Subject: Request for design – crop-spraying drones, regional plant protection service

Dear colleagues,

Our service treats small terraced and wet fields that tractors can't enter. We will tender for 200 six-rotor spraying drones a year, to be shared among district depots. Each must carry 10 kg (10 L) of spray and fly for 9 minutes from full packs, starting with a full tank. Full take-off mass may not exceed 28 kg, because two people carry it to the field edge.

The depots already hold lithium packs of 22.2 V and 16 Ah, 190 x 76 x 65 mm, and we will issue two per aircraft. They also stock flat fan nozzle tips that pass 0.6 L/min at 3 bar. We need at least 2 L/min in total, with the outermost nozzles at least 2 m apart.

One person must make the machine ready for transport without tools. It then has to stand on a 1.5 by 1.5 m load floor under a shelf 0.8 m high, with its propellers on. It lands on stubble up to 120 mm high, which must not touch anything under the tank. Pilots are not always gentle, so please allow for 3 g landings with a full tank.

It works outdoors in rain and spray mist, and is rinsed daily. Depot staff do the repairs with hand tools, and tender rules oblige us to buy spares separately, so any spare must fit any aircraft without matching.

Bids are ranked on price. We aim at 4,500 euros per aircraft without packs, charger and transmitter. Materials, processes and suppliers are yours to choose.

Kind regards,
Head of Equipment

**Design reasoning**

**What 28 kg asks of six rotors**

I size for the full 28 kg, though my mass budget is 15.1 kg with packs and an empty tank, so 25.1 kg full. At the limit each rotor holds 28 x 9.81 / 6 = 46 N in hover. I size the structure for 80 N from each rotor, 1.7 times that.

The two packs hold 2 x 22.2 x 16 = 710 Wh. Hover at 25.1 kg is estimated at 3.56 kW, so 9 minutes take 534 Wh, or 75 %. Propeller size decides this. Induced power goes with the inverse of the diameter, so 18 inch propellers would need about 4.7 kW and 710 Wh, which empties the packs. I take 24 inch. Their 610 mm discs stand 700 mm apart on a 1,400 mm motor circle, with 90 mm between tips. A 28 inch propeller would overlap its neighbour.

The motors drive directly. Each gets 3,560 / 6 = 593 W at 4,000 rpm (419 rad/s). With 85 % efficiency that is 1.2 N m, against 1.3 N m continuous and 2.2 N m peak. Thrust follows torque, so from 41 N in hover at 25.1 kg the peak gives 41 x 2.2 / 1.2 = 75 N for climbing and gusts, inside the 80 N.

**Packs in series**

In parallel the packs would give 22.2 V and hover would draw 160 A. In series it is 80 A at 44.4 V, with lighter leads. Each speed controller is limited to 40 A, so the peak is about 240 A, under two 125 A main fuses in parallel. A 60 A fuse for each arm keeps a short to one rotor. Red and black plugs differ in size, and the two packs carry opposite genders, so neither can go on the aircraft's leads wrongly.

**Folding sideways**

Arms that fold down lose. From pivot to blade tip is 670 mm, but the arms stand only 551 mm above the ground. So each arm swings 115 degrees sideways about a vertical 8 mm pin, 335 mm from the centre. With the blades turned along the arms, the tips then lie about 660 mm from the centre.

At full thrust the hinge carries 80 N x 365 mm = 29 N m. The halves butt on faces 34 mm high, so pivot and latch together hold 29 / 0.017 = 1.7 kN. Whether pin, bolt and the milled lugs round them bear that flight after flight is still to be calculated. The latch is a spring bolt that a ramped tongue lifts as the arm closes. Its hole is 8.2 mm for a 7.96 mm bolt. Both halves are drilled in jigs from the butting face and the pivot, with the aim that any two fit. Disc springs give the pivot friction to hold a folded arm, an estimated 1.3 N m. Whether that is enough on a slope or on the road has to be worked out from the arm's mass.

The power and signal leads run inside the tubes, with 85 mm of slack in each stub, of which the fold takes 58 mm.

**Laminate instead of carbon fibre**

The price aim decides the frame's material. Carbon fibre sheet and tube would be stiffer and much stronger, but cost several times as much. I use phenolic laminate: 3 mm hub plates, 30 x 27 mm arm tubes and 16 x 14 mm spray booms. It also insulates the live leads and lets radio through. Legs and skids are 18 x 15 mm tube of 6061-T6 aluminium, because a 3 g landing asks too much of the laminate.

An arm tube's section modulus is 912 mm³. At the root socket's mouth, 472 mm from the rotor, 80 N gives 37.8 N m and 41 MPa, against roughly 100 MPa in bending. The cost is stiffness. With a modulus of 7 GPa the free lengths of tube outside the hub let the rotor rise about 17 mm at full thrust.

The hub is a box of two plates 44 mm apart. Clamps at radius 125 mm and sockets at 197 mm turn each arm's moment into a pair of forces of about 0.6 kN.

**Ten litres that don't slosh**

The tank hangs between the legs, under the packs, close to the middle, so that trim changes little as it empties. A plain box filling that room would leave 10 L well below its roof, free to surge. A bay cut into the underside at the rear brings the tank to 11.2 L brim-full, and the level to an estimated 11 mm under the roof. Two necks stand on ears outside the tray, so it can be filled with the packs in. A sump feeds the pump. The tank hangs in rubber bushes, free to grow with heat.

**Four nozzles on two booms**

Four stock tips pass 4 x 0.6 = 2.4 L/min at 3 bar, and the pump gives 2.5 L/min at 3.5 bar. Ten litres last 4.2 minutes. Nozzles at 480 and 1,150 mm on each side put the outer pair 2.3 m apart. Each boom hangs under a side arm. Two thumb screws and a push-in hose port free it.

**Legs, stubble and the shelf**

The legs splay 20 degrees. The filter bowl, the lowest thing under the tank, is 154 mm above the ground. The antenna ends at 727 mm, so longer legs would soon use up the shelf height.

**Making 200 a year**

Plates are routed from sheet and tubes sawn, with no tooling beyond drill jigs. Hinges, clamps and motor mounts are milled from 6061-T6 and anodised. The dome is vacuum-formed ASA, and the tank rotationally moulded HDPE, both from cheap moulds. Only the leg joint earns an injection mould. One shell used eight times makes 1,600 shots a year in PA6-GF30, without slides.

Motors, controllers, propellers, pump, fittings, fasteners and all electronics but the power board are bought.

**Keeping water out, and getting in**

Hub walls stand in sealant. The top plate's slots are blind, the floor has two drains, and every lead through the floor has a gland. The dome seals on a foam ring.

The tray, legs and tank go together first, then the hub floor and skids, the finished arms, the walls and the top plate. The power board goes in through a hatch, and the electronics deck closes it. Booms, propellers and packs come last. For service, six screws free the dome and four the deck. Each speed controller comes down with its cover.

**Check against the request**

- Payload 10 kg: met, in 11.2 L.
- Mass under 28 kg: to be weighed. The budget says 25.1 kg, but a tally of the pieces comes nearer 27.2 kg. Aluminium is about 1.3 g/cm³ heavier than the laminate, so 0.3 kg of that is the price of the legs' and skids' 241 cm³. Leads and boom hoses, an estimated 0.6 kg, and the bolt stops come on top. That makes 27.8 kg before the stops and leaves them only 0.2 kg, so the milled motor mounts must be lightened.
- Nine minutes: to be tested. At 28 kg hover power rises to about 4.2 kW and uses 89 % of the packs, and motor torque starts at 1.34 N m, just over its continuous rating, until some spray is gone. The motor's maker must allow that overload, or a larger motor is needed. Packs aged below 89 % of their capacity would fall short, so the depots must be asked about their condition.
- Depot packs and tips: met in size, voltage and flow. The packs' leads must first get this aircraft's connectors, sockets on one pack and plugs on the other, so the two packs of a pair are not interchangeable. Whether the service accepts both is still to be asked.
- Flow 2 L/min: met, 2.4, but the pump has only 0.1 L/min in hand.
- Nozzles 2 m apart: met, 2.3 m. The outer ones stand 145 mm outside the discs, so drift is to be tested.
- Load floor and shelf: met, about 1.32 m across and 727 mm high, with the booms off.
- No tools: met. One person alone: to be tested. The arms must be folded a little at a time, going round, because each needs those ahead of it out of the way; the pivots' friction has to hold them meanwhile.
- Stubble 120 mm: met, standing and in a 3 g landing. The bowl is 154 mm up with the legs unbent. At 3 g, 70 N across each leg would bend the free length of a laminate one by 70 x 452³ / (3 x 7,000 x 2,668) = 115 mm, and lower the bowl by 39 mm, to 115 mm. At aluminium's 70 GPa it comes down by only 39 x 7 / 70 = 4 mm, to 150 mm, and foam pressed quite flat takes 10 mm more.
- 3 g landing: met by legs and skids. Each leg takes 28 x 9.81 x 3 / 4 = 206 N, 155 mm outside the tank bracket's lower end. That is 31.9 N m on 296 mm³, or 108 MPa, more than the roughly 100 MPa that the laminate bears. The skids stand on foam sleeves whose middles are 139 mm beyond the legs, which makes 206 x 139 / 296 = 97 MPa, too near the same limit. The aluminium tube of both bears about 240 MPa. Not shown for leg sockets, tank brackets, tee shells, tray and the tank's welded bosses: their stresses at 3 g must be calculated before release.
- Rain and rinsing: to be tested. Cut laminate edges take up water, so they must be sealed with varnish, which isn't specified in the model yet.
- Spares without matching: to be tested on mixed hinge halves. The jigs and the clearance in the latch provide for it.
- Repairs with hand tools: met for motors, propellers and legs, which are screwed or pinched, and for speed controllers, which are stuck to screwed-on covers. Missed for the hinge bushes, which are pressed in, and slow inside the hub, where the sealant round walls and top plate must be cut. Outer hinges are therefore sold as spares with their bushes fitted, at more cost than a bush.
- Price: not costed. The aim of 4,500 euros stays open until bought parts and machining are priced.

Other trade-offs are mine too. The arms are flexible, which the flight controller must tolerate; their natural frequency has to be worked out, and its filters and gains set to suit. The small locating holes in the arm tubes could triple the stress locally. In the top wall that would be 3 x 41 = 123 MPa, too much for the laminate, so they lie in the tubes' sides, where thrust hardly loads the wall. A hand that swings the arm against its stop, with an assumed 60 N at the motor, still puts 3 x 60 x 472 / 912 = 93 MPa there, so that is to be tested, and a thicker tube taken if it cracks. Each fold has one latch and no second lock. Should it open in flight, the aircraft falls, so this is a safety need missed. Each latch needs a stop, set by hand, that goes in only when the bolt is home and keeps it there. The rooms for spring and cross pin leave walls of only 2.5 mm in the latch block, so the block has to be redrawn round the stop; its size, its mass and what holds it in flight are to be worked out. There is no stop button: the transmitter disarms the motors, and pulling the plugs isolates the packs. So that no hand meets a starting propeller there, the flight controller is set to lock the motors at power-up and after every landing, and to free them only 15 seconds after a button is pressed, which leaves time to step back. The button sits in the hub floor, just ahead of the plugs. A lost radio link stops the motors on the ground.

The model that follows doesn't have the bolt stops yet. They must be in it before release.

design.py (build123d, millimetres) builds the pieces and their assembly, and ends with product, the parts list, where each made piece names the folder of its shop programs. Its other words: bodies: what moves as one, the first standing still; joins: how the copies of a body hold; joints: a tree, each at 0 in the pose drawn; stops: copies that meet at the end of a range; springs: their two ends; cables: drawn only; order: each copy with the way it comes from, and how far; show: about six seconds of the product at work; carries: the load of its use; yearly: how many are made in a year; spec: the ratings, loads, sizes and flows of such a product; drives: what moves each axis; tools: tool points with their payload; balances: it walks, flies, swims or balances; tolerances: datums, sizes and fits that matter, by piece. Part 1 of 4:

FILE: design.py
"""Six-rotor folding crop sprayer: 1400 mm motor circle, 24 inch propellers, 10 kg of spray."""
from functools import cache
from math import acos, asin, atan2, cos, degrees, hypot, pi, radians, sin, sqrt, tan

from build123d import *


# Hub. Heights count from the plane of the arms; the nose is toward -y, arm 1 along +x.
ARMS, ARM_STEP = 6, 60
PLATE_T, HUB_GAP = 3, 44
HUB_IN, HUB_OUT = HUB_GAP / 2, HUB_GAP / 2 + PLATE_T
HUB_R, HUB_FLAT = 203, 64
TAIL_W, TAIL_Y, TAIL_HOLE_Y = 104, 199, 194  # the bottom plate's rounded tail
WALL_R, WALL_T, WALL_L, WALL_PLAY = 187.5, 2, 155, 0.1
TAB_AT, TAB_L, TAB_H, TAB_FILLET, SLOT_L, SLOT_W = 45, 20, 1.5, 1.2, 24.5, 2.3
SLOT_DEPTH = 1.6  # the top plate's slots are blind, so that no rain comes through
CLAMP_R, CLAMP_W, CLAMP_T, CLAMP_GAP, CLAMP_SCREW_Y = 125, 52, 8, 1, 21
ROOT_R, ROOT_L, ROOT_LUG_L, ROOT_PINCH, ROOT_LOCK_X, TAP_DEPTH = 197, 31, 10, 26, 17, 8
M3_CLEAR, M4_CLEAR, M5_CLEAR, M3_SINK = 3.4, 4.5, 5.5, 6.8
WINDOW_R, WINDOW_D = 122, 50  # cable windows under the dome
PACK_GLAND_X, PACK_GLAND_Y, SPRAY_GLANDS = (57, 33, -33, -57), 163, ((-104, -70), (-108, -45))  # a gland for each lead
GLAND_D, GLAND_THREAD_L, GLAND_H, GLAND_HOLE, GLAND_NUT = 12, 8, 22, 12.3, (17, 5)  # M12 x 1.5 cable glands
FLOOR_DRAINS, FLOOR_DRAIN_D = ((0, 140), (0, -140)), 3  # they also vent the hub for the barometer
BUTTON_AT, BUTTON_NUT, BUTTON_PITCH, BUTTON_H = (0, 155), (15, 3), 0.75, 18  # the M12 button that frees the motors
DOME_R, DOME_H, DOME_T, DOME_RIM_R, DOME_BLEND, DOME_SCREW_R = 158, 132, 2, 187, 6, 172
GASKET_T, GASKET_SET, GASKET_R = 3, 2, (161, 167)  # the gasket runs inside the screws
DOME_HOLE, DOME_SLEEVE_D, DOME_WASHER = 6.5, 5, (9, 3.2, 0.8)  # the screws tighten on sleeves, and the dome is free to grow
HATCH_FLATS, DECK_FLATS, DECK_T = 148, 192, 2  # the power board lifts out through a hatch under the deck
DECK_HOLES, PRESS_NUT = ((48, 84), (-48, 84), (-44, -88), (44, -88)), (4.2, 5.5, 1.5)  # the deck fits one way round only
BOARD_FLATS, BOARD_T, BOARD_POST, BOARD_HOLES = 130, 2, 12, ((48, 26), (-48, 26), (-48, -26), (48, -26))
ESC_PAD_R, ESC_PAD_Y, ESC_SOCKET = 57.5, 3.6, (15.4, 8.4)  # XT60PW sockets: pins, then length and height
PACK_PAD_Y, PACK_PAD_X, PACK_LEAD_D = 18, (30, 14, -14, -30), 6.5
AUX_PLUG_AT, ESC_PIN_HOLE, PACK_WIRE_HOLE, BOARD_HOLE = ((-7, -54), (7, -54)), 2.7, 5.2, 3.2
PAD_T, PAD_MARGIN = 2, 2  # each module lies on a pad
MAST_AT, MAST_H, MAST_FOOT, MAST_PCD = (0, -62), 72, (32, 6), 24
MODULES = {"controller": ((0, 0), (72, 46, 18)), "power": ((54, -54), (36, 54, 18)),
           "receiver": ((0, 62), (46, 30, 18)), "driver": ((-54, -54), (36, 54, 18))}
SOCKET_PITCH = 11
ANTENNA_WALL, ANTENNA_AT, ANTENNA_OUT, ANTENNA_L, ANTENNA_LEAN, SMA_HOLE = 2, -12, 38, 178, 10, 6.5
RADAR_WALL, RADAR_LEAD_D = 4, 3  # the same wall lets the radar's lead in at the nose
RADAR_PLATE_W, RADAR_PLATE_Y, RADAR_Y, RADAR = 86, (-280, -158), -243, (62, 50, 14)
RADAR_FIX, RADAR_SCREWS, RADAR_WINDOW = ((30, -172), (-30, -172)), (52, 40), (42, 34)
RADOME = (40, 32, 5)  # it looks down, and stands through the plate's window
RADAR_SLOT_X, RADAR_SLOT = 35.5, (38, 6)

# Arms
TUBE_D, TUBE_WALL, STUB_FROM = 30, 1.5, 115
SEAT_PLAY = 0.1  # a stock tube slides into its seat, and the pinch screws take up the play
FOLD_R, MOTOR_R, FOLD = 335, 700, 115
SLEEVE_D, SLEEVE_H, SLEEVE_FILLET, SLEEVE_SIDE, TUBE_STOP, WIRE_BORE, LEAD_IN = 36, 34, 6.5, 18.5, 4, 24, 0.5
LUG_Y, LUG_H, PINCH_Y, SPOT_D, SLIT, SAW_D, SAW_Y = 25, 12, 21.3, 6.2, 1.2, 40, 31
HINGE_L, HINGE_LUG_L, HINGE_PINCH, HINGE_SAW_X, HINGE_LOCK_X = 55, 19, (41, 50.5), 42, 33
FLANGE_T, FLANGE_Y, FLANGE_CHAMFER, LOCATOR_D = 10, -42, 1.5, 2
BLOCK_T, LATCH_BLOCK_H = 15, 26  # the latch's block, and the gusset behind each knuckle
LIGHT_X, LIGHT_Y, LIGHT = 24.5, 9.75, (17, 6.5, 2.5)
PIVOT_Y, PIVOT_D, PIVOT_PLAY, KNUCKLE_R, LEAF_H = 29, 8, 0.05, 10, 15
FORK_PLAY, FORK_SAW_D, FORK_SAW_X = 0.2, 63, -13
TOE_LAND, TOE_R, RELIEF_D = (6, 11), 1, 3  # the folded stop's flat and the relief at the knuckle's root
BUSH_D, BUSH_L, BUSH_TIGHT, BUSH_FLANGE_D, BUSH_FLANGE_T = 10, 7, 0.03, 16, 1  # pressed in, the bore closes by 0.018
FORK_Z = (-LEAF_H / 2 - BUSH_FLANGE_T, LEAF_H / 2 + BUSH_FLANGE_T + FORK_PLAY)
# The pin's spigot slides in the upper cheek and presses the leaf's bushes on the lower one. Two disc springs under the lock nut
# give 640 N and, greased, 1.3 N m of friction, which keeps a folded arm where it is put.
PIN_SPIGOT_D, PIN_THREAD, PIN_TAIL, PIN_RELIEF_W, PIN_RELIEF_D = 12, 6, 11, 1.5, (7.6, 4.6)
PIN_RIM_D, PIN_RIM_T, PIN_FLAT, PIN_STEP, PIN_STEP_PLAY = 17, 1.5, 7, 2, 0.1  # the flat lies at a step, so that the nut can't work loose
DISC, DISC_FREE, DISC_SET = (16, 8.2, 0.9), 1.25, 0.175  # DIN 2093 A16, each squeezed by DISC_SET
PIVOT_WASHER = (12, 6.4, 1.6)  # ISO 7089 M6
# The tongue's ramp meets the bolt at 17 to 26 degrees, and lifts it even when the grease has washed off.
TONGUE_Y, TONGUE_H, TONGUE_L, TONGUE_NOSE, TONGUE_HOLE = (-29.8, -16.8), 14, 26.4, 0.4, 8.2  # the hook is drawn out into one long ramp
TONGUE_FLAT, RAMP_TOP, RAMP_R = 6, (-11.8, -28.9), 120
LATCH_X, LATCH_SLOT_Y, LATCH_SLOT_H, LATCH_SLOT_L, LATCH_SLOT_CORNER = -7, (-30.5, -16.2), 18, 27, 3.1
BOLT_D, BOLT_PLAY, BOLT_TIP_Y, BOLT_TRAVEL, BOLT_NOSE = 8, 0.04, -24.5, 6, 0.5
# The spring bears on a cross pin in the bolt's neutral plane, so that the bolt has no groove.
CROSS_PIN, CROSS_PIN_Y, CROSS_PIN_ROOM, CROSS_PIN_WAY = (2, 16), -35, 21, (3, 8.2)  # the way in: its diameter, and where it ends
SPRING_SEAT_Y, SPRING_ROOM, ROOM_DEPTH, ROOM_CORNER = -48, 14.5, 12.5, 2.1
LATCH_END_Y, KNOB_NECK = -50.5, 5
KNOB_D, KNOB_L = 14, 3  # a plain head that gloved fingers can pull
SPRING_D, SPRING_WIRE, SPRING_COILS, SPRING_FREE = 10, 0.8, 3, 15.5
SPRING_L = CROSS_PIN_Y - CROSS_PIN[0] / 2 - SPRING_SEAT_Y
HINGE_GROMMET_BORE, HINGE_GROMMET_LIP, SLACK_R, SLACK_PITCH = 18, 1.5, 9, 42
ARM_LEADS, ARM_LEAD_D, SIGNAL_D = ((5, -2), (-5, -2), (0, 4)), 4.2, 2  # plus, minus and signal, across the tube
BUNG_L, BUNG_GRIP, BRAID_D, BRAID_FROM = 10, 0.4, 11, 260  # bungs seal the tubes and grip the leads; a braid guides them at the fold
TIE_W, TIE_X, TIE_DROP, HOSE_SAG, HOSE_SAG_X, BOOM_TIE_X = 4.5, 266, 22, 70, 27, 800

# Motor pods, along the arm from the motor's axis
POD_X, POD_W, POD_CORNER, POD_NOSE, POD_TOP_T = (-52, 58), 50, 5, 5, 3.5
POD_SLEEVE_X, POD_LUG_L, POD_PINCH, POD_SAW_X, POD_LOCK_X = -104, 26, (-98, -85), -86, -66
POD_ROOM, POD_ROOM_R = (((-49, 54), 31), ((-42, 48), 46)), 4.5
COVER_H, COVER_T, COVER_SCREWS, DRAIN_D = 6, 2, ((-47, 20), (-47, -20), (53, 20), (53, -20)), 2.5
MOTOR_PCD, LEAD_X, LEAD_HOLE, LEAD_BORE, LEAD_LIP = 32, -25, 13, 10, 1.5  # 6215 motor, four M4 on 32 mm
ESC_X, ESC, THERMAL_T, LEAD_PITCH, PHASE_BEND = 8, (68, 34, 15), 1, 5, 9.3
MOTOR_D, BELL_Z, STATOR_D, STATOR_Z, SLOTS, POLES, SPOKES = 69, (6, 29), 62, (10, 25), 24, 28, 8
BEARING_Z, BEARING = (1, 21), (8, 19, 6)  # 698 bearings
PROP_Z, PROP_HUB_D, PROP_HUB_H, PROP_PILOT, PROP_PCD, PROP_CAP_D, PROP_CAP_T = 38, 34, 10, 10, 20, 30, 2
PROP_ANGLES = (78, 152, 40, 82, 149, 28)
# radius, chord, leading edge ahead of the blade's axis, its height, pitch angle, thickness
BLADE = ((8, 24, 12, 5, 2, 8), (30, 29, 14, 7, 10, 8), (52, 46, 18, 11, 18, 7), (74, 61, 22, 14, 19, 6.5),
         (96, 66, 24, 15, 17.5, 6), (120, 65, 24, 15, 15, 5.5), (145, 61, 23, 14.5, 12.5, 5), (170, 56, 22, 14, 11, 4.5),
         (195, 51, 21, 13.5, 9.5, 4), (220, 46, 19, 13, 8.5, 3.5), (245, 40, 17, 12.5, 7.5, 3), (268, 35, 15, 12, 7, 2.6),
         (288, 29, 12, 11.5, 6.5, 2.2), (305, 20, 7, 11, 6, 1.6))

# Landing gear
GEAR_D, GEAR_WALL, LEG_X, LEG_Y, LEG_SPLAY, LEG_L = 18, 1.5, 155, 72, 20, 512
SOCKET_W, SOCKET_FOOT, SOCKET_FOOT_T, SOCKET_L, SOCKET_SEAT, SOCKET_LUG = 24, (-33, 13), 12, 52, 15, 19
SOCKET_SCREWS, SOCKET_SPOT = ((-27, 7), (-27, -7), (3, 7), (3, -7)), 6
SOCKET_PINCHES, SOCKET_SAW = ((14, 38), (14, 47)), (25, 24)  # the slit runs past the seat's floor, and two screws close it on the leg
SHELL_WALL, SHELL_GAP, SHELL_LUG, SHELL_DRAFT, SHELL_FILLET = 3, 0.6, 4, 3, 1  # the screws draw the gap shut
WASHER = (7, 3.2, 0.5)  # ISO 7089 M3
TEE_H, TEE_L, TEE_SEAT, TEE_GUSSET, TEE_SCREW, TEE_PAD, TEE_LEG_BOLT = 46, 40, 13, (24, 36), (15.5, 20), 12.5, 32
SKID_L, FOAM_D, FOAM_L, FOAM_GRIP, FOAM_OVER = 530, 38, 120, 1, 6
LEG_RUN = SOCKET_SEAT + LEG_L + TEE_SEAT
ARM_Z = FOAM_D / 2 + LEG_RUN * cos(radians(LEG_SPLAY)) + HUB_OUT

# Tank and batteries
TANK_TOP, TANK_SHOULDER, TANK_WALL, TANK_EDGE, FLOOR_EDGE, TANK_DEPTH = -129, -142, 3, 12, 8, 175
TANK_PLAN, TANK_FLOOR = (182, -136, 160, 90), (120, -114, 48, 46)  # half width, front, rear, corner radius
# depth under the shoulder, and how much is left of the ears there
TANK_ROWS = ((0, 1), (10, 0.98), (21, 0.91), (34, 0.75), (49, 0.47), (64, 0.2), (79, 0.05), (94, 0), (109, 0), (124, 0), (139, 0), (152, 0), (164, 0), (TANK_DEPTH, 0))
EAR = ((189, 83), (205, 86), (224, 87), (245, 96), (255, 121), (246, 147), (220, 158), (162, 160))
PANEL_W, PANEL_DOWN, PANEL_IN, PANEL_LEAN, PANEL_RAMP = 124, 14, 5, 3.5, 35
RIB_X, RIB_Y, RIB_R, RIB_H = (-64, 0, 64), (-95, 120), 20, 4  # stiffening beads under the tray
# A bay under the rear leaves the tank 11.2 L to the brim: 10 L stand 11 mm under its roof, and have little room to slosh
TUNNEL_W, TUNNEL_Y, TUNNEL_TOP, TUNNEL_CORNER, TUNNEL_EDGE, TUNNEL_RIM, TUNNEL_DRAFT = 260, 28, -153, 30, 15, 7, 1.5
NECK_AT, NECK_D, NECK_TOP, NECK_THREAD, NECK_PITCH, CAP_D, CAP_H = (218, 120), 48, -90, 58, 4, 66, 20
CAP_SEAL, CAP_SEAL_SET, STRAINER_RIM, STRAINER_DROP = (NECK_THREAD, 50, 2), 1.6, 1.5, 3
COLLAR_L, COLLAR_SPIGOT = 20, 6  # the necks' threads are on spin-welded collars
SPOUT_AT, SPOUT_D, SPOUT_STUB, SPOUT_L, SPOUT_THREAD, SPOUT_PITCH = (-66, -8), 30, 6, 20, 24, 2
SUMP_R, SUMP_H = 27, 8
OUTLET_D, OUTLET_TIE_DROP, LEG_TIE_S, LEG_TIE_DROP = 34.4, 21.5, 133, 13.5
TANK_BOTTOM, STUB_TOP = TANK_SHOULDER - TANK_DEPTH, NECK_TOP - COLLAR_L
TRAY_FIX = ((140, 72), (-140, 72), (-140, -72), (140, -72))
BOSS_D, BOSS_H, BOSS_THREAD_L = 24, 12, 10  # blind M5 bosses are welded on, so no screw pierces the tank
MOUNT_HOLE, MOUNT_LIP, MOUNT_GRIP, MOUNT_SLEEVE, MOUNT_WASHER = 12, 2, 0.2, (7, 5.2), (20, 5.3, 1.5)  # the tank hangs in rubber, free to grow
TRAY_Z = TANK_TOP + BOSS_H + MOUNT_LIP
TRAY, TRAY_ARM_X, TRAY_ARM_W, TRAY_ROOT_R, TRAY_VENT, TRAY_VENT_PITCH = (190, 218), 174, 46, 40, (130, 9), 22
BRACKET_X, BRACKET_Y, BRACKET_T, BRACKET_H, BRACKET_PINCH = 161, 7, 5, 20, (14, -12)
PACK, STRAP_Y, STRAP_W, STRAP_T = (76, 190, 65), 40, 20, 1.2  # 6S 16 Ah packs
STOP_X, STOP_W, STOP_POST_H, STOP_PLAY = 66, 10, 25, 1  # two posts stop the packs in front
STOP_BAR_X, STOP_BAR_T = 84, 5  # they are lifted over a bar behind, between its screws, and the straps keep them down
PLUG_X, PLUG_Y, PLUG_Z, PLUG_D, PLUG_L = (76, 48, -48, -76), 186, -66, 13, 40
RED_PIN, BLACK_PIN, PLUG_DEPTH = 8, 9, 10  # two sizes, so that a pack can't go on reversed
BALANCE_AT, BALANCE_PLUG = (14, 114, -84), (18, 5, 8)  # JST XH, 7 poles

# Spray line. Two thumb screws and a push-in port free each boom for transport.
PUMP_AT, PUMP_FIX = (45, -38, -367), ((70, -6), (-5, -6), (-5, -70), (70, -70))
PUMP_PORT, COUPLING_L = 42, 70
HOSE_D, HOSE_BORE, SUCTION_D, SUCTION_BORE, HOSE_IN, HOSE_GRIP = 8, 6, 12, 8, 10, 0.3
HOSE_SEAT, SUCTION_SEAT = HOSE_D - HOSE_GRIP, SUCTION_D - HOSE_GRIP
PUMP_INLET, SUCTION_IN, SUCTION_BEND_Y = 34, 8, 24
RISER_AT, METER_Z, METER_L, WYE_Z, WYE_L, WYE_X, COLLET_T = (-10, -172), -302, 42, -240, 40, 7.5, 5
COLLET_D, COLLET_IN, VALVE_S, VALVE_OUT = 11, 3, 118, 32
HANGER_X, HANGER_W, HANGER_STEM, HANGER_WALL, HANGER_FILLET = 580, 22, 7, 3, 4.2
ARM_EARS, BOOM_EARS = (21.5, 25.5, 8), (15.5, 20, 6)  # screw, end and height, from the tube's axis
BOOM_Z, BOOM_D, BOOM_WALL, BOOM_FROM, BOOM_L, NOZZLE_X = -74, 16, 1, 420, 746, (480, 1150)
NOZZLE_PORT_Z, NOZZLE_PORT, NOZZLE_L, NOZZLE_PINCH_Z = -22, 22, 92, 15

LOW = (Align.CENTER, Align.CENTER, Align.MIN)
HIGH = (Align.CENTER, Align.CENTER, Align.MAX)


def polar(r, angle, side=0):
    """The point r out along a ray at that angle, and side to the left of it."""
    a = radians(angle)
    return (r * cos(a) - side * sin(a), r * sin(a) + side * cos(a))


def span(xs, ys, radius=0):
    """A rectangle between two x and two y."""
    size = abs(xs[1] - xs[0]), abs(ys[1] - ys[0])
    with BuildSketch() as s:
        with Locations((sum(xs) / 2, sum(ys) / 2)):
            RectangleRounded(*size, radius) if radius else Rectangle(*size)
    return s.sketch


def prism(sketch, plane, start, end):
    """The sketch on that plane, between two heights over it."""
    return extrude(plane.offset(start) * sketch, amount=end - start, dir=plane.z_dir, mode=Mode.PRIVATE)


def turned(*points):
    """A solid of revolution about z from (radius, z) corners."""
    with BuildPart() as p:
        with BuildSketch(Plane.XZ):
            Polygon(*points, align=None)
        revolve(axis=Axis.Z)
    return p.part


def rod(start, end, d):
    """A cylinder from one point to another."""
    way = Vector(end) - Vector(start)
    return Solid.make_cylinder(d / 2, way.length, Plane(start, z_dir=way))


ARM_ANGLES = [ARM_STEP * k for k in range(ARMS)]
WALL_ANGLES = [a + ARM_STEP / 2 for a in ARM_ANGLES]
CLAMP_HOLES, ROOT_HOLES = ([polar(r, a, s * CLAMP_SCREW_Y) for a in ARM_ANGLES for s in (1, -1)] for r in (CLAMP_R, ROOT_R))
DOME_HOLES = [polar(DOME_SCREW_R, a) for a in WALL_ANGLES]
CORNERS = ((1, 1), (-1, 1), (-1, -1), (1, -1))
SOCKET_HOLES = [(sx * (LEG_X + x), sy * LEG_Y + y) for sx, sy in CORNERS for x, y in SOCKET_SCREWS]
RADAR_HOLES = [(sx * RADAR_SCREWS[0] / 2, RADAR_Y + sy * RADAR_SCREWS[1] / 2) for sx, sy in CORNERS]
BRACKET_HOLES = [(sx * BRACKET_X, sy * LEG_Y + s * BRACKET_Y) for sx, sy in CORNERS for s in (1, -1)]
MOTOR_HOLES = [polar(MOTOR_PCD / 2, 45 + 90 * k) for k in range(4)]
PROP_HOLES = [polar(PROP_PCD / 2, 45 + 90 * k) for k in range(4)]
MAST_HOLES = [polar(MAST_PCD / 2, 45 + 90 * k) for k in range(4)]
GLANDS = [*((x, PACK_GLAND_Y) for x in PACK_GLAND_X), *SPRAY_GLANDS]
STOP_Y = (PACK[1] + STOP_W) / 2 + STOP_PLAY
POST_HOLES, BAR_HOLES = ([(x, y), (-x, y)] for x, y in ((STOP_X, -STOP_Y), (STOP_BAR_X, STOP_Y)))
SPLAY = Rot(0, -LEG_SPLAY, 0)


# ---- Hub

def hub_outline():
    with BuildSketch() as s:
        Polygon(*[polar(HUB_R, a, side * HUB_FLAT / 2) for a in ARM_ANGLES for side in (-1, 1)], align=None)
        fillet(s.vertices(), 6)
        with Locations(*CLAMP_HOLES, *ROOT_HOLES, *DOME_HOLES):
            Circle(M3_CLEAR / 2, mode=Mode.SUBTRACT)
    return s.sketch


def wall_slots():
    with BuildSketch() as s:
        for a in WALL_ANGLES:
            with Locations(*[polar(WALL_R, a, side * TAB_AT) for side in (1, -1)]):
                SlotOverall(SLOT_L, SLOT_W, rotation=a + 90)
    return s.sketch


def rounded_hexagon(flats, turn):
    with BuildSketch() as s:
        RegularPolygon(flats / 2, ARMS, major_radius=False, rotation=turn)
        fillet(s.vertices(), 6)
    return s.sketch


def make_top_plate():
    with BuildPart() as p:
        extrude(hub_outline(), PLATE_T, dir=(0, 0, 1))
        add(prism(wall_slots(), Plane.XY, 0, SLOT_DEPTH), mode=Mode.SUBTRACT)
        add(prism(rounded_hexagon(HATCH_FLATS, WALL_ANGLES[0]), Plane.XY, 0, PLATE_T), mode=Mode.SUBTRACT)
        with PolarLocations(WINDOW_R, ARMS, WALL_ANGLES[0]):
            Hole(WINDOW_D / 2)
        with Locations(*DECK_HOLES):
            Hole(PRESS_NUT[0] / 2)
    return p.part


def make_avionics_deck():
    with BuildPart() as p:
        add(prism(rounded_hexagon(DECK_FLATS, 0), Plane.XY, 0, DECK_T))
        with Locations(*DECK_HOLES, *[Vector(MAST_AT) + at for at in MAST_HOLES]):
            Hole(M3_CLEAR / 2)
    return p.part


def make_bottom_plate():
    edge = polar(HUB_R, ARM_STEP, HUB_FLAT / 2)[1]
    with BuildPart() as p:
        with BuildSketch():
            with BuildLine():
                ThreePointArc((TAIL_W / 2, edge), (0, TAIL_Y), (-TAIL_W / 2, edge))
                Polyline((-TAIL_W / 2, edge), (0, WALL_R), (TAIL_W / 2, edge))
            make_face()
            add(hub_outline())
        extrude(amount=PLATE_T, dir=(0, 0, 1))
        add(prism(wall_slots(), Plane.XY, 0, PLATE_T), mode=Mode.SUBTRACT)
        with Locations(*SOCKET_HOLES, *BOARD_HOLES, *RADAR_FIX, (0, TAIL_HOLE_Y)):
            Hole(M3_CLEAR / 2)
        with Locations(*GLANDS, BUTTON_AT):
            Hole(GLAND_HOLE / 2)
        with Locations(*FLOOR_DRAINS):
            Hole(FLOOR_DRAIN_D / 2)
        with Locations(*DOME_HOLES):
            Cone(M3_SINK / 2, M3_CLEAR / 2, (M3_SINK - M3_CLEAR) / 2, align=LOW, mode=Mode.SUBTRACT)
    return p.part


def make_side_wall(antenna=False):
    high = HUB_IN - WALL_PLAY
    with BuildPart() as p:
        with BuildSketch() as s:
            Rectangle(WALL_L, 2 * high)
            with GridLocations(2 * TAB_AT, 0, 2, 1):
                Rectangle(TAB_L, 2 * (high + TAB_H))
            fillet([v for v in s.vertices() if abs(abs(v.Y) - high) < 0.01 and abs(v.X) < WALL_L / 2 - 1], TAB_FILLET)
            if antenna:
                with Locations((ANTENNA_AT, 0)):
                    Circle(SMA_HOLE / 2, mode=Mode.SUBTRACT)
        extrude(amount=WALL_T)
    return p.part


def make_antenna_wall():
    return make_side_wall(antenna=True)


def make_root_clamp():
    with BuildPart() as p:
        with BuildSketch(Plane.YZ):
            add(span((-CLAMP_W / 2, CLAMP_W / 2), (CLAMP_GAP / 2, HUB_IN)))
            Circle(TUBE_D / 2, mode=Mode.SUBTRACT)
        extrude(amount=CLAMP_T / 2, both=True)
        with GridLocations(0, 2 * CLAMP_SCREW_Y, 1, 2):
            Hole(M3_CLEAR / 2)
    return p.part


def dome_form(skin, rim):
    """The solid under the dome's inner face (skin 0) or outer face (skin DOME_T), out to the radius rim."""
    centre, blend_z = DOME_H - DOME_R, DOME_T + DOME_BLEND
    r, blend = DOME_R - DOME_T + skin, DOME_BLEND + DOME_T - skin
    rise = degrees(asin((blend_z - centre) / (DOME_R + DOME_BLEND)))
    blend_r = polar(DOME_R + DOME_BLEND, rise)[0]
    on_ball = lambda angle: Vector(polar(r, angle)) + (0, centre)
    with BuildPart() as p:
        with BuildSketch(Plane.XZ):
            with BuildLine():
                ThreePointArc(on_ball(90), on_ball(45), on_ball(rise))
                RadiusArc(on_ball(rise), (blend_r, skin), -blend)
                Polyline((blend_r, skin), (rim, skin), (rim, skin - 10), (0, skin - 10), on_ball(90))
            make_face()
        revolve(axis=Axis.Z)
    return p.part


def make_dome():
    with BuildPart() as p:
        add(dome_form(DOME_T, DOME_RIM_R))
        add(dome_form(0, DOME_RIM_R + 5), mode=Mode.SUBTRACT)
        with Locations(*DOME_HOLES):
            Hole(DOME_HOLE / 2)
    return p.part


def make_dome_gasket():
    return ring(2 * GASKET_R[1], 2 * GASKET_R[0], GASKET_T)


def make_power_board():
    with BuildPart() as p:
        with BuildSketch():
            RegularPolygon(BOARD_FLATS / 2, ARMS, major_radius=False, rotation=WALL_ANGLES[0])
            with Locations(*BOARD_HOLES):
                Circle(BOARD_HOLE / 2, mode=Mode.SUBTRACT)
            with Locations(*[(x, PACK_PAD_Y) for x in PACK_PAD_X]):
                Circle(PACK_WIRE_HOLE / 2, mode=Mode.SUBTRACT)
            with Locations(*[polar(ESC_PAD_R, a, s * ESC_PAD_Y) for a in ARM_ANGLES for s in (1, -1)]):
                Circle(ESC_PIN_HOLE / 2, mode=Mode.SUBTRACT)
        extrude(amount=BOARD_T)
    return p.part


def make_radar_plate():
    with BuildPart() as p:
        with BuildSketch():
            add(span((-RADAR_PLATE_W / 2, RADAR_PLATE_W / 2), RADAR_PLATE_Y, 6))
            with Locations((0, RADAR_Y)):
                RectangleRounded(*RADAR_WINDOW, 4, mode=Mode.SUBTRACT)
                with GridLocations(2 * RADAR_SLOT_X, 0, 2, 1):
                    SlotOverall(*RADAR_SLOT, rotation=90, mode=Mode.SUBTRACT)
            with Locations(*RADAR_HOLES, *RADAR_FIX):
                Circle(M3_CLEAR / 2, mode=Mode.SUBTRACT)
        extrude(amount=PLATE_T)
    return p.part



STUB_L = FOLD_R - TUBE_STOP - HINGE_GROMMET_LIP - STUB_FROM
OUTER_FROM = FOLD_R + TUBE_STOP + HINGE_GROMMET_LIP
OUTER_L = MOTOR_R + POD_X[0] - TUBE_STOP - OUTER_FROM
# Locating screws: how far out along the arm, and on which side. Thrust hardly loads the tubes there, and no slit is in the way.
ARM_LOCKS = [(ROOT_R + ROOT_LOCK_X, 1), (FOLD_R - HINGE_LOCK_X, -1), (FOLD_R + HINGE_LOCK_X, -1), (MOTOR_R + POD_LOCK_X, -1)]
STUB_LOCKS = [(x - STUB_FROM, side) for x, side in ARM_LOCKS[:2]]
OUTER_LOCKS = [(x - OUTER_FROM, side) for x, side in ARM_LOCKS[2:]]
SKID_BOLTS = [SKID_L / 2 + s * LEG_Y for s in (1, -1)]
BRACKET_Z = TRAY_Z + PLATE_T
LEG_LOCK = (-HUB_OUT - BRACKET_Z) / cos(radians(LEG_SPLAY)) + BRACKET_PINCH[1] - SOCKET_SEAT
LEG_BOLT = LEG_L + TEE_SEAT - TEE_LEG_BOLT
LOCK_HOLE, SKID_HOLE = LOCATOR_D + 0.1, 3.2


def tube(d, wall, length, bolts=(), locks=()):
    """Bolts pass through along z; a locating screw comes from +y (side 1) or -y (side -1)."""
    with BuildPart() as p:
        with BuildSketch(Plane.YZ):
            Circle(d / 2)
            Circle(d / 2 - wall, mode=Mode.SUBTRACT)
        extrude(amount=length)
        for x in bolts:
            add(rod((x, 0, -d), (x, 0, d), SKID_HOLE), mode=Mode.SUBTRACT)
        for x, side in locks:
            add(rod((x, 0, 0), (x, side * d, 0), LOCK_HOLE), mode=Mode.SUBTRACT)
    return p.part


def make_arm_stub():
    return tube(TUBE_D, TUBE_WALL, STUB_L, locks=STUB_LOCKS)


def make_arm_tube():
    return tube(TUBE_D, TUBE_WALL, OUTER_L, locks=OUTER_LOCKS)


def make_leg():
    """The tank bracket's locating screw finds the upper hole, and the tee's bolt passes through the lower one."""
    return tube(GEAR_D, GEAR_WALL, LEG_L, [LEG_BOLT], [(LEG_LOCK, -1)])


def make_skid():
    return tube(GEAR_D, GEAR_WALL, SKID_L, SKID_BOLTS)


def make_skid_sleeve():
    return tube(FOAM_D, (FOAM_D - GEAR_D + FOAM_GRIP) / 2, FOAM_L)


def make_boom():
    return tube(BOOM_D, BOOM_WALL, BOOM_L)


# ---- Arm root and fold hinge. In the hinge, x = 0 is the face where the halves butt.

def sleeve_section(*lugs):
    """A tube sleeve with flats above and below, and lugs (y of the end, height) blended into it."""
    with BuildSketch() as s:
        Circle(SLEEVE_D / 2)
        Rectangle(2 * SLEEVE_D, SLEEVE_H, mode=Mode.INTERSECT)
        for y, h in lugs:
            add(span((0, y), (-h / 2, h / 2)))
        for y, h in lugs:
            fillet([v for v in s.vertices() if abs(abs(v.Y) - h / 2) < 0.01 and 0 < v.X / y < 0.9], SLEEVE_FILLET)
    return s.sketch


def saw_cut(start, end, d, width):
    """What a saw of diameter d takes between two places of its centre."""
    with BuildSketch() as s:
        SlotCenterPoint(tuple((a + b) / 2 for a, b in zip(start, end)), end, d)
    return prism(s.sketch, Plane.XY, -width / 2, width / 2)


def pinch_hole(x, y):
    """Spot face, clearance above the slit and M3 below it."""
    return Pos(x, y) * turned((0, -SLEEVE_H / 2), (1.5, -SLEEVE_H / 2), (1.5, 0), (M3_CLEAR / 2, 0), (M3_CLEAR / 2, LUG_H / 2),
                              (SPOT_D / 2, LUG_H / 2), (SPOT_D / 2, SLEEVE_H), (0, SLEEVE_H))


def tube_seat(mouth, floor, through):
    """A bore for the arm tube along x, with a lead-in, and the way for the wires on from its floor."""
    r, lead = (TUBE_D + SEAT_PLAY) / 2, LEAD_IN if floor > mouth else -LEAD_IN
    return Rot(0, 90, 0) * turned((0, mouth), (r + LEAD_IN, mouth), (r, mouth + lead), (r, floor), (WIRE_BORE / 2, floor),
                                  (WIRE_BORE / 2, through), (0, through))


def blind_thread(at, way):
    """An M3 hole, drilled deeper than it is tapped."""
    return Location(Plane(at, z_dir=way)) * turned((0, 0), (1.5, 0), (1.5, TAP_DEPTH), (1.25, TAP_DEPTH), (1.25, TAP_DEPTH + 3), (0, TAP_DEPTH + 3))


def make_root_socket():
    """The block stands between the hub's plates, and the sleeve looks out along the arm."""
    half, top = CLAMP_T / 2, SLEEVE_H / 2
    with BuildPart() as p:
        Box(CLAMP_T, CLAMP_W, HUB_GAP)
        add(prism(sleeve_section((-LUG_Y, LUG_H)), Plane.YZ, half, ROOT_L))
        add(prism(span((half, ROOT_L - ROOT_LUG_L), (-SLEEVE_SIDE, -CLAMP_W), SLEEVE_FILLET), Plane.XY, -top, top), mode=Mode.SUBTRACT)
        add(tube_seat(ROOT_L, -CLAMP_T, -2 * CLAMP_T), mode=Mode.SUBTRACT)
        add(saw_cut((ROOT_L + SAW_D / 2, -SAW_Y), (ROOT_PINCH, -SAW_Y), SAW_D, SLIT), mode=Mode.SUBTRACT)
        add([pinch_hole(ROOT_PINCH, -PINCH_Y), rod((ROOT_LOCK_X, 0, 0), (ROOT_LOCK_X, SLEEVE_D, 0), LOCATOR_D)], mode=Mode.SUBTRACT)
        add([blind_thread((0, sy * CLAMP_SCREW_Y, sz * HUB_IN), (0, 0, -sz)) for sy, sz in CORNERS], mode=Mode.SUBTRACT)
    return p.part


def hinge_half(way):
    """What both halves share; way is -1 for the half on the stub and 1 for the half on the arm."""
    far, back, top, end = way * HINGE_L, way * FLANGE_T, SLEEVE_H / 2, LATCH_END_Y if way < 0 else FLANGE_Y
    reach = Vector(BLOCK_T, LUG_Y - PIVOT_Y)
    touch = polar(KNUCKLE_R, degrees(atan2(reach.Y, reach.X) + acos(KNUCKLE_R / reach.length)))
    gusset = [(0, 0), (way * BLOCK_T, 0), (way * BLOCK_T, LUG_Y), (way * touch[0], PIVOT_Y + touch[1]), (0, PIVOT_Y)]
    with BuildSketch() as plan:
        add(span((0, far), (end, LUG_Y)))
        Polygon(*gusset[::way], align=None)
        add(span((way * BLOCK_T, far - way * HINGE_LUG_L), (SLEEVE_SIDE, 2 * LUG_Y), SLEEVE_FILLET), mode=Mode.SUBTRACT)
        with Locations((0, PIVOT_Y)):
            Circle(KNUCKLE_R)
        chamfer([v for v in plan.vertices() if abs(v.X) < 0.01 and abs(v.Y - end) < 0.01], FLANGE_CHAMFER)
    with BuildSketch() as lights:
        with Locations((way * LIGHT_X, LIGHT_Y), (way * LIGHT_X, -LIGHT_Y)):
            RectangleRounded(*LIGHT)
    with BuildPart() as p:
        add(prism(sleeve_section((LUG_Y, LUG_H)), Plane.YZ, *sorted((far, back))))
        add(prism(span((-FLANGE_T, FLANGE_T), (FLANGE_Y, 2 * PIVOT_Y)), Plane.XY, -top, top))
        add(prism(span((0, way * BLOCK_T), (0, 2 * PIVOT_Y)), Plane.XY, -top, top))
        if way < 0:
            add(prism(sleeve_section((end, LATCH_BLOCK_H)), Plane.YZ, -BLOCK_T, 0))
        add(prism(plan.sketch, Plane.XY, -top, top), mode=Mode.INTERSECT)
        add(tube_seat(far, way * TUBE_STOP, -way), mode=Mode.SUBTRACT)
        add(prism(lights.sketch, Plane.XY, -top, top), mode=Mode.SUBTRACT)
        add(saw_cut((far + way * SAW_D / 2, SAW_Y), (way * HINGE_SAW_X, SAW_Y), SAW_D, SLIT), mode=Mode.SUBTRACT)
        add([pinch_hole(way * x, PINCH_Y) for x in HINGE_PINCH], mode=Mode.SUBTRACT)
        add(rod((way * HINGE_LOCK_X, 0, 0), (way * HINGE_LOCK_X, -SLEEVE_D, 0), LOCATOR_D), mode=Mode.SUBTRACT)
        with Locations((0, PIVOT_Y - KNUCKLE_R)):
            Hole(RELIEF_D / 2)
    return p.part


# The rooms in the inner half's butting face: from y to y, height, depth and corner radius
LATCH_ROOMS = {"tongue": (LATCH_SLOT_Y, LATCH_SLOT_H, LATCH_SLOT_L, LATCH_SLOT_CORNER),
               "cross pin": ((CROSS_PIN_Y - BOLT_TRAVEL - CROSS_PIN[0] / 2, CROSS_PIN_Y + CROSS_PIN[0] / 2), CROSS_PIN_ROOM, ROOM_DEPTH, ROOM_CORNER),
               "spring": ((SPRING_SEAT_Y, CROSS_PIN_Y), SPRING_ROOM, ROOM_DEPTH, ROOM_CORNER)}
PIN_STEP_Y = PIVOT_Y - PIN_FLAT - PIN_STEP_PLAY


def make_inner_hinge():
    fork_y, top, (way_d, way_z) = SLEEVE_SIDE + FORK_SAW_D / 2, SLEEVE_H / 2, CROSS_PIN_WAY
    with BuildPart() as p:
        add(hinge_half(-1))
        add(Pos(0, 0, sum(FORK_Z) / 2) * saw_cut((FORK_SAW_X, fork_y), (FLANGE_T, fork_y), FORK_SAW_D, FORK_Z[1] - FORK_Z[0]), mode=Mode.SUBTRACT)
        add(prism(span((-2 * FLANGE_T, 2 * FLANGE_T), (PIN_STEP_Y, 2 * PIVOT_Y)), Plane.XY, top - PIN_STEP, top), mode=Mode.SUBTRACT)
        add([rod((0, PIVOT_Y, 0), (0, PIVOT_Y, z), d) for z, d in ((top, PIN_SPIGOT_D), (-top, PIVOT_D))], mode=Mode.SUBTRACT)
        for ys, high, depth, corner in LATCH_ROOMS.values():
            add(prism(span(ys, (-high / 2, high / 2), corner), Plane.YZ, -depth, 0), mode=Mode.SUBTRACT)
        add(rod((LATCH_X, LATCH_END_Y, 0), (LATCH_X, LATCH_SLOT_Y[0] + 1, 0), BOLT_D), mode=Mode.SUBTRACT)
        add(rod((LATCH_X, CROSS_PIN_Y, way_z), (LATCH_X, CROSS_PIN_Y, top), way_d), mode=Mode.SUBTRACT)
    return p.part


def make_outer_hinge():
    """The tongue swings in on an arc: its nose passes under the bolt's tip, and the ramp lifts the bolt. Folded, the toe lies flat on the fork's floor."""
    (out, inside), (near, far), floor = TONGUE_Y, TOE_LAND, SLEEVE_SIDE - PIVOT_Y
    with BuildPart() as p:
        add(hinge_half(1))
        with BuildSketch(Location((0, PIVOT_Y, 0), -FOLD)) as toe:
            Polygon((0, 0), (-KNUCKLE_R, 0), (-far, floor), (-near, floor), (0, -KNUCKLE_R), align=None)
            fillet(toe.vertices().sort_by(Axis.X)[0], TOE_R)
        extrude(amount=LEAF_H / 2, both=True)
        for zs in ((LEAF_H / 2, SLEEVE_H), (-SLEEVE_H, -LEAF_H / 2)):
            add(prism(span((-2 * FLANGE_T, 2 * FLANGE_T), (SLEEVE_SIDE, 2 * PIVOT_Y)), Plane.XY, *zs), mode=Mode.SUBTRACT)
        with BuildSketch():
            with BuildLine():
                Polyline(RAMP_TOP, (-TONGUE_FLAT, out), (0, out), (0, inside), (-TONGUE_L, inside), (-TONGUE_L, inside - TONGUE_NOSE))
                RadiusArc((-TONGUE_L, inside - TONGUE_NOSE), RAMP_TOP, -RAMP_R)
            make_face()
        extrude(amount=TONGUE_H / 2, both=True)
        add(rod((LATCH_X, out, 0), (LATCH_X, inside, 0), TONGUE_HOLE), mode=Mode.SUBTRACT)
        with Locations((0, PIVOT_Y)):
            Hole(BUSH_D / 2)
    return p.part


EDGE = 0.4
DISC_H = DISC_FREE - DISC_SET
PIVOT_WASHER_Z = -SLEEVE_H / 2 - 2 * DISC_H
PIN_TOP, PIN_THRUST_Z, PIN_SHANK_Z = SLEEVE_H / 2, LEAF_H / 2 + BUSH_FLANGE_T, PIVOT_WASHER_Z + 0.45
PIN_END_Z = PIN_SHANK_Z - PIN_TAIL
BOLT_SHANK = BOLT_TIP_Y - LATCH_END_Y + KNOB_NECK


def pin_outline():
    """Radius and height of the pivot pin's corners from the tail to the rim, without the reliefs."""
    tail, shank, spigot, rim = PIN_THREAD / 2, (PIVOT_D - PIVOT_PLAY) / 2, (PIN_SPIGOT_D - PIVOT_PLAY) / 2, PIN_TOP - PIN_RIM_T
    return [(tail - 2 * EDGE, PIN_END_Z), (tail, PIN_END_Z + 2 * EDGE), (tail, PIN_SHANK_Z), (shank - EDGE, PIN_SHANK_Z), (shank, PIN_SHANK_Z + EDGE),
            (shank, PIN_THRUST_Z), (spigot - EDGE, PIN_THRUST_Z), (spigot, PIN_THRUST_Z + EDGE), (spigot, rim), (PIN_RIM_D / 2, rim), (PIN_RIM_D / 2, PIN_TOP)]


def make_pivot_pin():
    """z = 0 is the plane of the arms."""
    with BuildPart() as p:
        add(turned((0, PIN_END_Z), *pin_outline(), (0, PIN_TOP)))
        for z, d in zip((PIN_THRUST_Z, PIN_SHANK_Z), PIN_RELIEF_D):
            add(Pos(0, 0, z - PIN_RELIEF_W) * ring(PIN_RIM_D, d, PIN_RELIEF_W), mode=Mode.SUBTRACT)
        add(prism(span((-PIN_RIM_D, PIN_RIM_D), (-PIN_FLAT, -PIN_RIM_D)), Plane.XY, 0, PIN_TOP), mode=Mode.SUBTRACT)
    return p.part


def make_pivot_bush():
    r, bore = (BUSH_D + BUSH_TIGHT) / 2, PIVOT_D / 2
    return turned((bore, BUSH_FLANGE_T), (BUSH_FLANGE_D / 2, BUSH_FLANGE_T), (BUSH_FLANGE_D / 2, 0), (r, 0), (r, EDGE - BUSH_L),
                  (r - EDGE, -BUSH_L), (bore, -BUSH_L))


def make_latch_bolt():
    """The tip is at z = 0, the knob below."""
    r, pin_z = (BOLT_D - BOLT_PLAY) / 2, CROSS_PIN_Y - BOLT_TIP_Y
    with BuildPart() as p:
        add(turned((0, 0), (r - BOLT_NOSE, 0), (r, -BOLT_NOSE), (r, -BOLT_SHANK), (KNOB_D / 2 - EDGE, -BOLT_SHANK),
                   (KNOB_D / 2, -BOLT_SHANK - EDGE), (KNOB_D / 2, -BOLT_SHANK - KNOB_L), (0, -BOLT_SHANK - KNOB_L)))
        add(rod((0, -BOLT_D, pin_z), (0, BOLT_D, pin_z), CROSS_PIN[0]), mode=Mode.SUBTRACT)
    return p.part


def make_latch_spring():
    return ring(SPRING_D, SPRING_D - 2 * SPRING_WIRE, SPRING_L)


# ---- Motor pod. The origin is where the motor's axis crosses the arm's.

def pod_room():
    with BuildSketch() as s:
        for xs, w in POD_ROOM:
            add(span(xs, (-w / 2, w / 2), POD_ROOM_R))
    return s.sketch


def pod_outline():
    with BuildSketch() as s:
        add(span(POD_X, (-POD_W / 2, POD_W / 2)))
        fillet(s.vertices().group_by(Axis.X)[-1], POD_CORNER)
    return s.sketch


def make_motor_mount():
    top, (back, nose) = SLEEVE_H / 2, POD_X
    with BuildPart() as p:
        add(prism(pod_outline(), Plane.XY, -top, top))
        with BuildSketch(Plane.XZ):
            Polygon((nose - POD_NOSE, top), (nose, top - POD_NOSE), (nose, top), align=None)
        extrude(amount=POD_W, both=True, mode=Mode.SUBTRACT)
        add(prism(sleeve_section((LUG_Y, LUG_H), (-LUG_Y, LUG_H)), Plane.YZ, POD_SLEEVE_X, back))
        for s in (1, -1):
            add(prism(span((POD_SLEEVE_X + POD_LUG_L, back), (s * SLEEVE_SIDE, s * POD_W), SLEEVE_FILLET), Plane.XY, -top, top), mode=Mode.SUBTRACT)
            add(saw_cut((POD_SLEEVE_X - SAW_D / 2, s * SAW_Y), (POD_SAW_X, s * SAW_Y), SAW_D, SLIT), mode=Mode.SUBTRACT)
            add([pinch_hole(x, s * PINCH_Y) for x in POD_PINCH], mode=Mode.SUBTRACT)
        add(prism(pod_room(), Plane.XY, -top, top - POD_TOP_T), mode=Mode.SUBTRACT)
        add(tube_seat(POD_SLEEVE_X, back - TUBE_STOP, back + 10), mode=Mode.SUBTRACT)
        add(rod((POD_LOCK_X, 0, 0), (POD_LOCK_X, -SLEEVE_D, 0), LOCATOR_D), mode=Mode.SUBTRACT)
        with Locations(*MOTOR_HOLES):
            Hole(M4_CLEAR / 2)
        with Locations((LEAD_X, 0)):
            Hole(LEAD_HOLE / 2)
        add([blind_thread((*at, -top), (0, 0, 1)) for at in COVER_SCREWS], mode=Mode.SUBTRACT)
    return p.part


DRAIN_X = -38


def make_pod_cover():
    with BuildPart() as p:
        add(prism(pod_outline(), Plane.XY, 0, COVER_H))
        add(prism(pod_room(), Plane.XY, COVER_T, COVER_H), mode=Mode.SUBTRACT)
        with Locations(*COVER_SCREWS):
            Hole(M3_CLEAR / 2)
        with Locations((DRAIN_X, 0)):
            Hole(DRAIN_D / 2)
    return p.part


def make_propeller_cap():
    with BuildPart() as p:
        Cylinder(PROP_CAP_D / 2, PROP_CAP_T, align=LOW)
        Hole(PROP_PILOT / 2 + 0.15)
        with Locations(*PROP_HOLES):
            Hole(M3_CLEAR / 2)
    return p.part


# ---- Landing gear. A leg runs down the z axis of SPLAY; x points outward.

def leg_point(out, down):
    """(x, z) of a point so far down the leg and so far outward from its axis."""
    return polar(down, LEG_SPLAY - 90, out)


def leg_pinch_hole(out, down):
    """Counterbore, clearance up to the slit and M3 beyond it."""
    (x, z), half = leg_point(out, down), SOCKET_W / 2
    return [rod((x, -half, z), (x, y, z), d) for y, d in ((SOCKET_SPOT - half, SPOT_D), (0, M3_CLEAR), (half, 3))]


def leg_bore(mouth, floor):
    r, lead = (GEAR_D + SEAT_PLAY) / 2, LEAD_IN if floor > mouth else -LEAD_IN
    return SPLAY * turned((0, -floor), (r, -floor), (r, -mouth - lead), (r + LEAD_IN, -mouth), (0, -mouth))


def make_leg_socket():
    (inner, outer), half, (out, down) = SOCKET_FOOT, SOCKET_W / 2, SOCKET_SAW
    with BuildPart() as p:
        with BuildSketch(Plane.XZ) as s:
            Polygon((outer, 0), (inner, 0), (inner, -SOCKET_FOOT_T), leg_point(-half, 2 * SOCKET_FOOT_T), leg_point(-half, SOCKET_L),
                    leg_point(SOCKET_LUG, SOCKET_L), leg_point(SOCKET_LUG, SOCKET_L - 16), align=None)
            fillet(s.vertices().sort_by_distance(leg_point(-half, 2 * SOCKET_FOOT_T))[0], SLEEVE_FILLET)
        extrude(amount=half, both=True)
        add(leg_bore(SOCKET_L, SOCKET_SEAT), mode=Mode.SUBTRACT)
        add(Rot(90, 0, 0) * saw_cut(leg_point(out, SOCKET_L + SAW_D / 2), leg_point(out, down), SAW_D, SLIT), mode=Mode.SUBTRACT)
        for pinch_at in SOCKET_PINCHES:
            add(leg_pinch_hole(*pinch_at), mode=Mode.SUBTRACT)
        add([blind_thread((*at, 0), (0, 0, -1)) for at in SOCKET_SCREWS], mode=Mode.SUBTRACT)
    return p.part


BRACKET_LEG_X = LEG_X + (-HUB_OUT - BRACKET_Z) * tan(radians(LEG_SPLAY))
BRACKET_SCREWS = [(BRACKET_X - BRACKET_LEG_X, s * BRACKET_Y) for s in (1, -1)]


def make_tank_bracket():
    """The origin is on the leg's axis, in the plane of the tray's top."""
    half, toe = SOCKET_W / 2, BRACKET_SCREWS[0][0] - 5
    heel, instep = (-(z + half * sin(radians(LEG_SPLAY))) / cos(radians(LEG_SPLAY)) for z in (0, BRACKET_T))
    with BuildPart() as p:
        with BuildSketch(Plane.XZ) as s:
            Polygon((toe, BRACKET_T), (toe, 0), leg_point(-half, heel), leg_point(SOCKET_LUG, heel), leg_point(SOCKET_LUG, -BRACKET_H),
                    leg_point(-half, -BRACKET_H), leg_point(-half, instep), align=None)
            fillet(s.vertices().sort_by_distance(leg_point(-half, instep))[0], SLEEVE_FILLET)
        extrude(amount=half, both=True)
        add(leg_bore(-BRACKET_H, 0), mode=Mode.SUBTRACT)
        add(SPLAY * prism(span((0, SOCKET_LUG), (0, BRACKET_H)), Plane.XZ, -SLIT / 2, SLIT / 2), mode=Mode.SUBTRACT)
        add(leg_pinch_hole(*BRACKET_PINCH), mode=Mode.SUBTRACT)
        add(SPLAY * rod((0, 0, -BRACKET_PINCH[1]), (0, -half, -BRACKET_PINCH[1]), LOCATOR_D), mode=Mode.SUBTRACT)
        with Locations(*BRACKET_SCREWS):
            Hole(M3_CLEAR / 2)
    return p.part


# ---- Moulded tee shells. Two alike close on leg and skid; they part on z = 0, with the skid along x.

def shell_ends(length):
    """The room between a shell's two drafted ends."""
    lean = TUBE_D * tan(radians(SHELL_DRAFT))
    with BuildSketch() as s:
        Polygon((-length / 2, 0), (length / 2, 0), (length / 2 - lean, TUBE_D), (lean - length / 2, TUBE_D), align=None)
    return prism(Pos(0, SHELL_GAP / 2) * s.sketch, Plane.XZ, -200, 200)


def tee_form():
    """A tee shell before its saddles and holes."""
    r, (low, high) = GEAR_D / 2 + SHELL_WALL, TEE_GUSSET
    with BuildPart() as p:
        add(rod((-TEE_L, 0, 0), (TEE_L, 0, 0), 2 * r))
        add(rod((0, 0, 0), (0, 2 * TEE_H, 0), 2 * r - 0.4))
        with BuildSketch():
            Polygon((TEE_L / 2 + 1, 0), (TEE_L / 2 + 1, low), (r - 2, high), (2 - r, high), (-TEE_L / 2 - 1, low), (-TEE_L / 2 - 1, 0), align=None)
        extrude(amount=SHELL_LUG, taper=SHELL_DRAFT)
        with Locations(*TEE_BOLTS):
            Cone(6, 3.6, TEE_PAD, align=LOW)
        add(shell_ends(TEE_L), mode=Mode.INTERSECT)
        add(Rot(0, 0, 90) * shell_ends(2 * TEE_H), mode=Mode.INTERSECT)
        fillet([e for e in p.edges().filter_by_position(Axis.Z, SHELL_LUG - 0.01, SHELL_LUG + 0.01).filter_by(GeomType.LINE) if e.is_interior], SHELL_FILLET)
    return p.part


TEE_HOLES = [(s * TEE_SCREW[0], TEE_SCREW[1]) for s in (1, -1)]
TEE_BOLTS = [(0, 0), (0, TEE_LEG_BOLT)]


def make_tee_shell():
    """The leg comes down y and stands on a shoulder; a cross bolt passes through each tube."""
    r = GEAR_D / 2
    with BuildPart() as p:
        add(tee_form())
        add(rod((-TEE_L, 0, 0), (TEE_L, 0, 0), GEAR_D), mode=Mode.SUBTRACT)
        add(Rot(-90, 0, 0) * turned((0, 0), (r - GEAR_WALL, 0), (r - GEAR_WALL, TEE_SEAT - 0.4), (r, TEE_SEAT), (r, TEE_H + 1), (0, TEE_H + 1)), mode=Mode.SUBTRACT)
        with Locations(*TEE_BOLTS, *TEE_HOLES):
            Hole(M3_CLEAR / 2)
    return p.part

# ---- Boom hanger. The tubes lie along x.

def saddle(d, ears):
    """The section of half a clamp, over a tube of diameter d."""
    _, end, high = ears
    with BuildSketch() as s:
        Circle(d / 2 + HANGER_WALL)
        Rectangle(2 * end, 2 * high)
        fillet([v for v in s.vertices() if abs(v.Y - high) < 0.01 and abs(v.X) < end - 1], HANGER_FILLET)
        add(span((-end, end), (CLAMP_GAP / 2, d)), mode=Mode.INTERSECT)
        Circle(d / 2, mode=Mode.SUBTRACT)
    return s.sketch


def make_hanger():
    """Arm and boom each have a cap of their own, so the hanger stays on the arm when the boom is off."""
    with BuildPart() as p:
        with BuildSketch(Plane.YZ) as s:
            add(Rot(0, 0, 180) * saddle(TUBE_D, ARM_EARS))
            add(Pos(0, BOOM_Z) * saddle(BOOM_D, BOOM_EARS))
            add(span((-HANGER_STEM / 2, HANGER_STEM / 2), (-TUBE_D / 2 - 1, BOOM_Z + BOOM_D / 2 + 1)))
            fillet([v for v in s.vertices() if abs(abs(v.X) - HANGER_STEM / 2) < 0.01], HANGER_FILLET)
        extrude(amount=HANGER_W / 2, both=True)
        for (y, _, high), z, way, d in ((ARM_EARS, 0, -1, 3), (BOOM_EARS, BOOM_Z, 1, 4)):
            add([rod((0, side * y, z), (0, side * y, z + way * high), d) for side in (1, -1)], mode=Mode.SUBTRACT)
    return p.part


def saddle_cap(d, ears, hole):
    with BuildPart() as p:
        add(prism(saddle(d, ears), Plane.YZ, -HANGER_W / 2, HANGER_W / 2))
        with GridLocations(0, 2 * ears[0], 1, 2):
            Hole(hole / 2)
    return p.part


def make_hanger_cap():
    return saddle_cap(TUBE_D, ARM_EARS, M3_CLEAR)


def make_boom_cap():
    return saddle_cap(BOOM_D, BOOM_EARS, M4_CLEAR)


# ---- Tank, at its height under the arms, and tray, on z = 0

def tank_rim(depth, ears):
    """Points on the right half of a level section: round the front corner, then round the rear one, which swells into an ear."""
    steps, t = len(EAR) + 1, depth / TANK_DEPTH
    belly, slope = 0.1 * t + 0.25 * t ** 2 + 0.65 * t ** 7, 0.3 * t + 1.3 * t ** 2 - 0.6 * t ** 3
    half, front, rear, r = (a + (b - a) * share for a, b, share in zip(TANK_PLAN, TANK_FLOOR, (belly, belly, slope, belly)))
    nose = [Vector(half - r, front + r) + polar(r, a) for a in range(-90, 1, 15)]
    tail = [Vector(half - r, rear - r) + polar(r, 90 * k / steps) for k in range(steps + 1)]
    tail[1:-1] = [plain + (Vector(ear) - plain) * ears for plain, ear in zip(tail[1:-1], EAR)]
    return [point + (0, 0, TANK_SHOULDER - depth) for point in nose + tail]


def bisector(before, here, after):
    return ((here - before).normalized() + (after - here).normalized()).normalized()


def other_side(point):
    return Vector(-point.X, point.Y, point.Z)


def tank_section(k, wall):
    """Row k of the tank's skin, moved in square to it by the wall; the first and the last row stay level."""
    last = len(TANK_ROWS) - 1
    above, rim, below = (tank_rim(*TANK_ROWS[min(max(j, 0), last)]) for j in (k - 1, k, k + 1))
    ring, points = [other_side(rim[0]), *rim, other_side(rim[-1])], []
    for j, point in enumerate(rim):
        down = Vector(0, 0, -1) if k == 0 else point - above[j] if k == last else bisector(above[j], point, below[j])
        inward = bisector(*ring[j:j + 3]).cross(down).normalized() * wall
        points.append(point + inward + down * ((wall - inward.Z) / down.Z * (k == last)))
    split_at, edges = len(rim) - len(EAR) - 2, []
    for side, s in ((points, 1), ([other_side(point) for point in points], -1)):
        nose, tail = side[:split_at], side[split_at:]
        flank = (tail[0] - nose[-1]).normalized()
        edges += [Edge.make_spline(nose, [Vector(s, 0, 0), flank], parameters=list(range(len(nose)))), Edge.make_line(nose[-1], tail[0]),
                  Edge.make_spline(tail, [flank, Vector(-s, 0, 0)], parameters=list(range(len(tail))))]
    return Wire([*edges, *(Edge.make_line(point, other_side(point)) for point in (points[0], points[-1]))])


def tank_mouth(d, length, wall):
    """A neck on z = 0; inside, the wall runs round its root."""
    r, flare = d / 2 - wall, 0.6 * wall
    root = [(r + flare + 1, -wall - 1), (r, flare - wall)] if wall else []
    return turned((0, -10), (r, -10), *root, (r, length), (0, length))


def tank_panel(wall):
    """The shallow recess in the tank's front, which runs out toward the floor."""
    grow = wall * tan(radians(PANEL_RAMP / 2))
    back = Plane(Pos(0, TANK_PLAN[1] + PANEL_IN, TANK_SHOULDER - PANEL_DOWN) * Rot(90 + PANEL_LEAN, 0, 0)).offset(-wall)
    with BuildPart() as p:
        for out in (0, 15):
            more = grow + out / tan(radians(PANEL_RAMP))
            with BuildSketch(back.offset(out)):
                add(span((-PANEL_W / 2 - more, PANEL_W / 2 + more), (-2 * TANK_DEPTH, more)))
        loft()
    return p.part


def tank_sump(length, wall):
    """A funnel from the floor on z = 0 to the spout; z points down."""
    slope, r = SUMP_H / (SUMP_R - SPOUT_D / 2), SPOUT_D / 2 - wall
    rise = wall * hypot(1, slope)
    return turned((0, -wall - 1), (SUMP_R + (wall + 1 - rise) / slope, -wall - 1), (r, slope * (SUMP_R - r) - rise), (r, SUMP_H + length), (0, SUMP_H + length))


def tank_tunnel(wall):
    """It is open below and behind."""
    start, half = TANK_BOTTOM - 1, TUNNEL_W / 2 + wall
    with BuildPart() as p:
        with BuildSketch(Plane.XY.offset(start)):
            add(span((-half, half), (TUNNEL_Y - wall, 2 * TANK_PLAN[2]), TUNNEL_CORNER + wall))
        extrude(amount=TUNNEL_TOP + wall - start, taper=TUNNEL_DRAFT)
        fillet(p.faces().sort_by(Axis.Z)[-1].edges(), TUNNEL_EDGE + wall)
    return p.part


NECKS = [(s * NECK_AT[0], NECK_AT[1]) for s in (1, -1)]
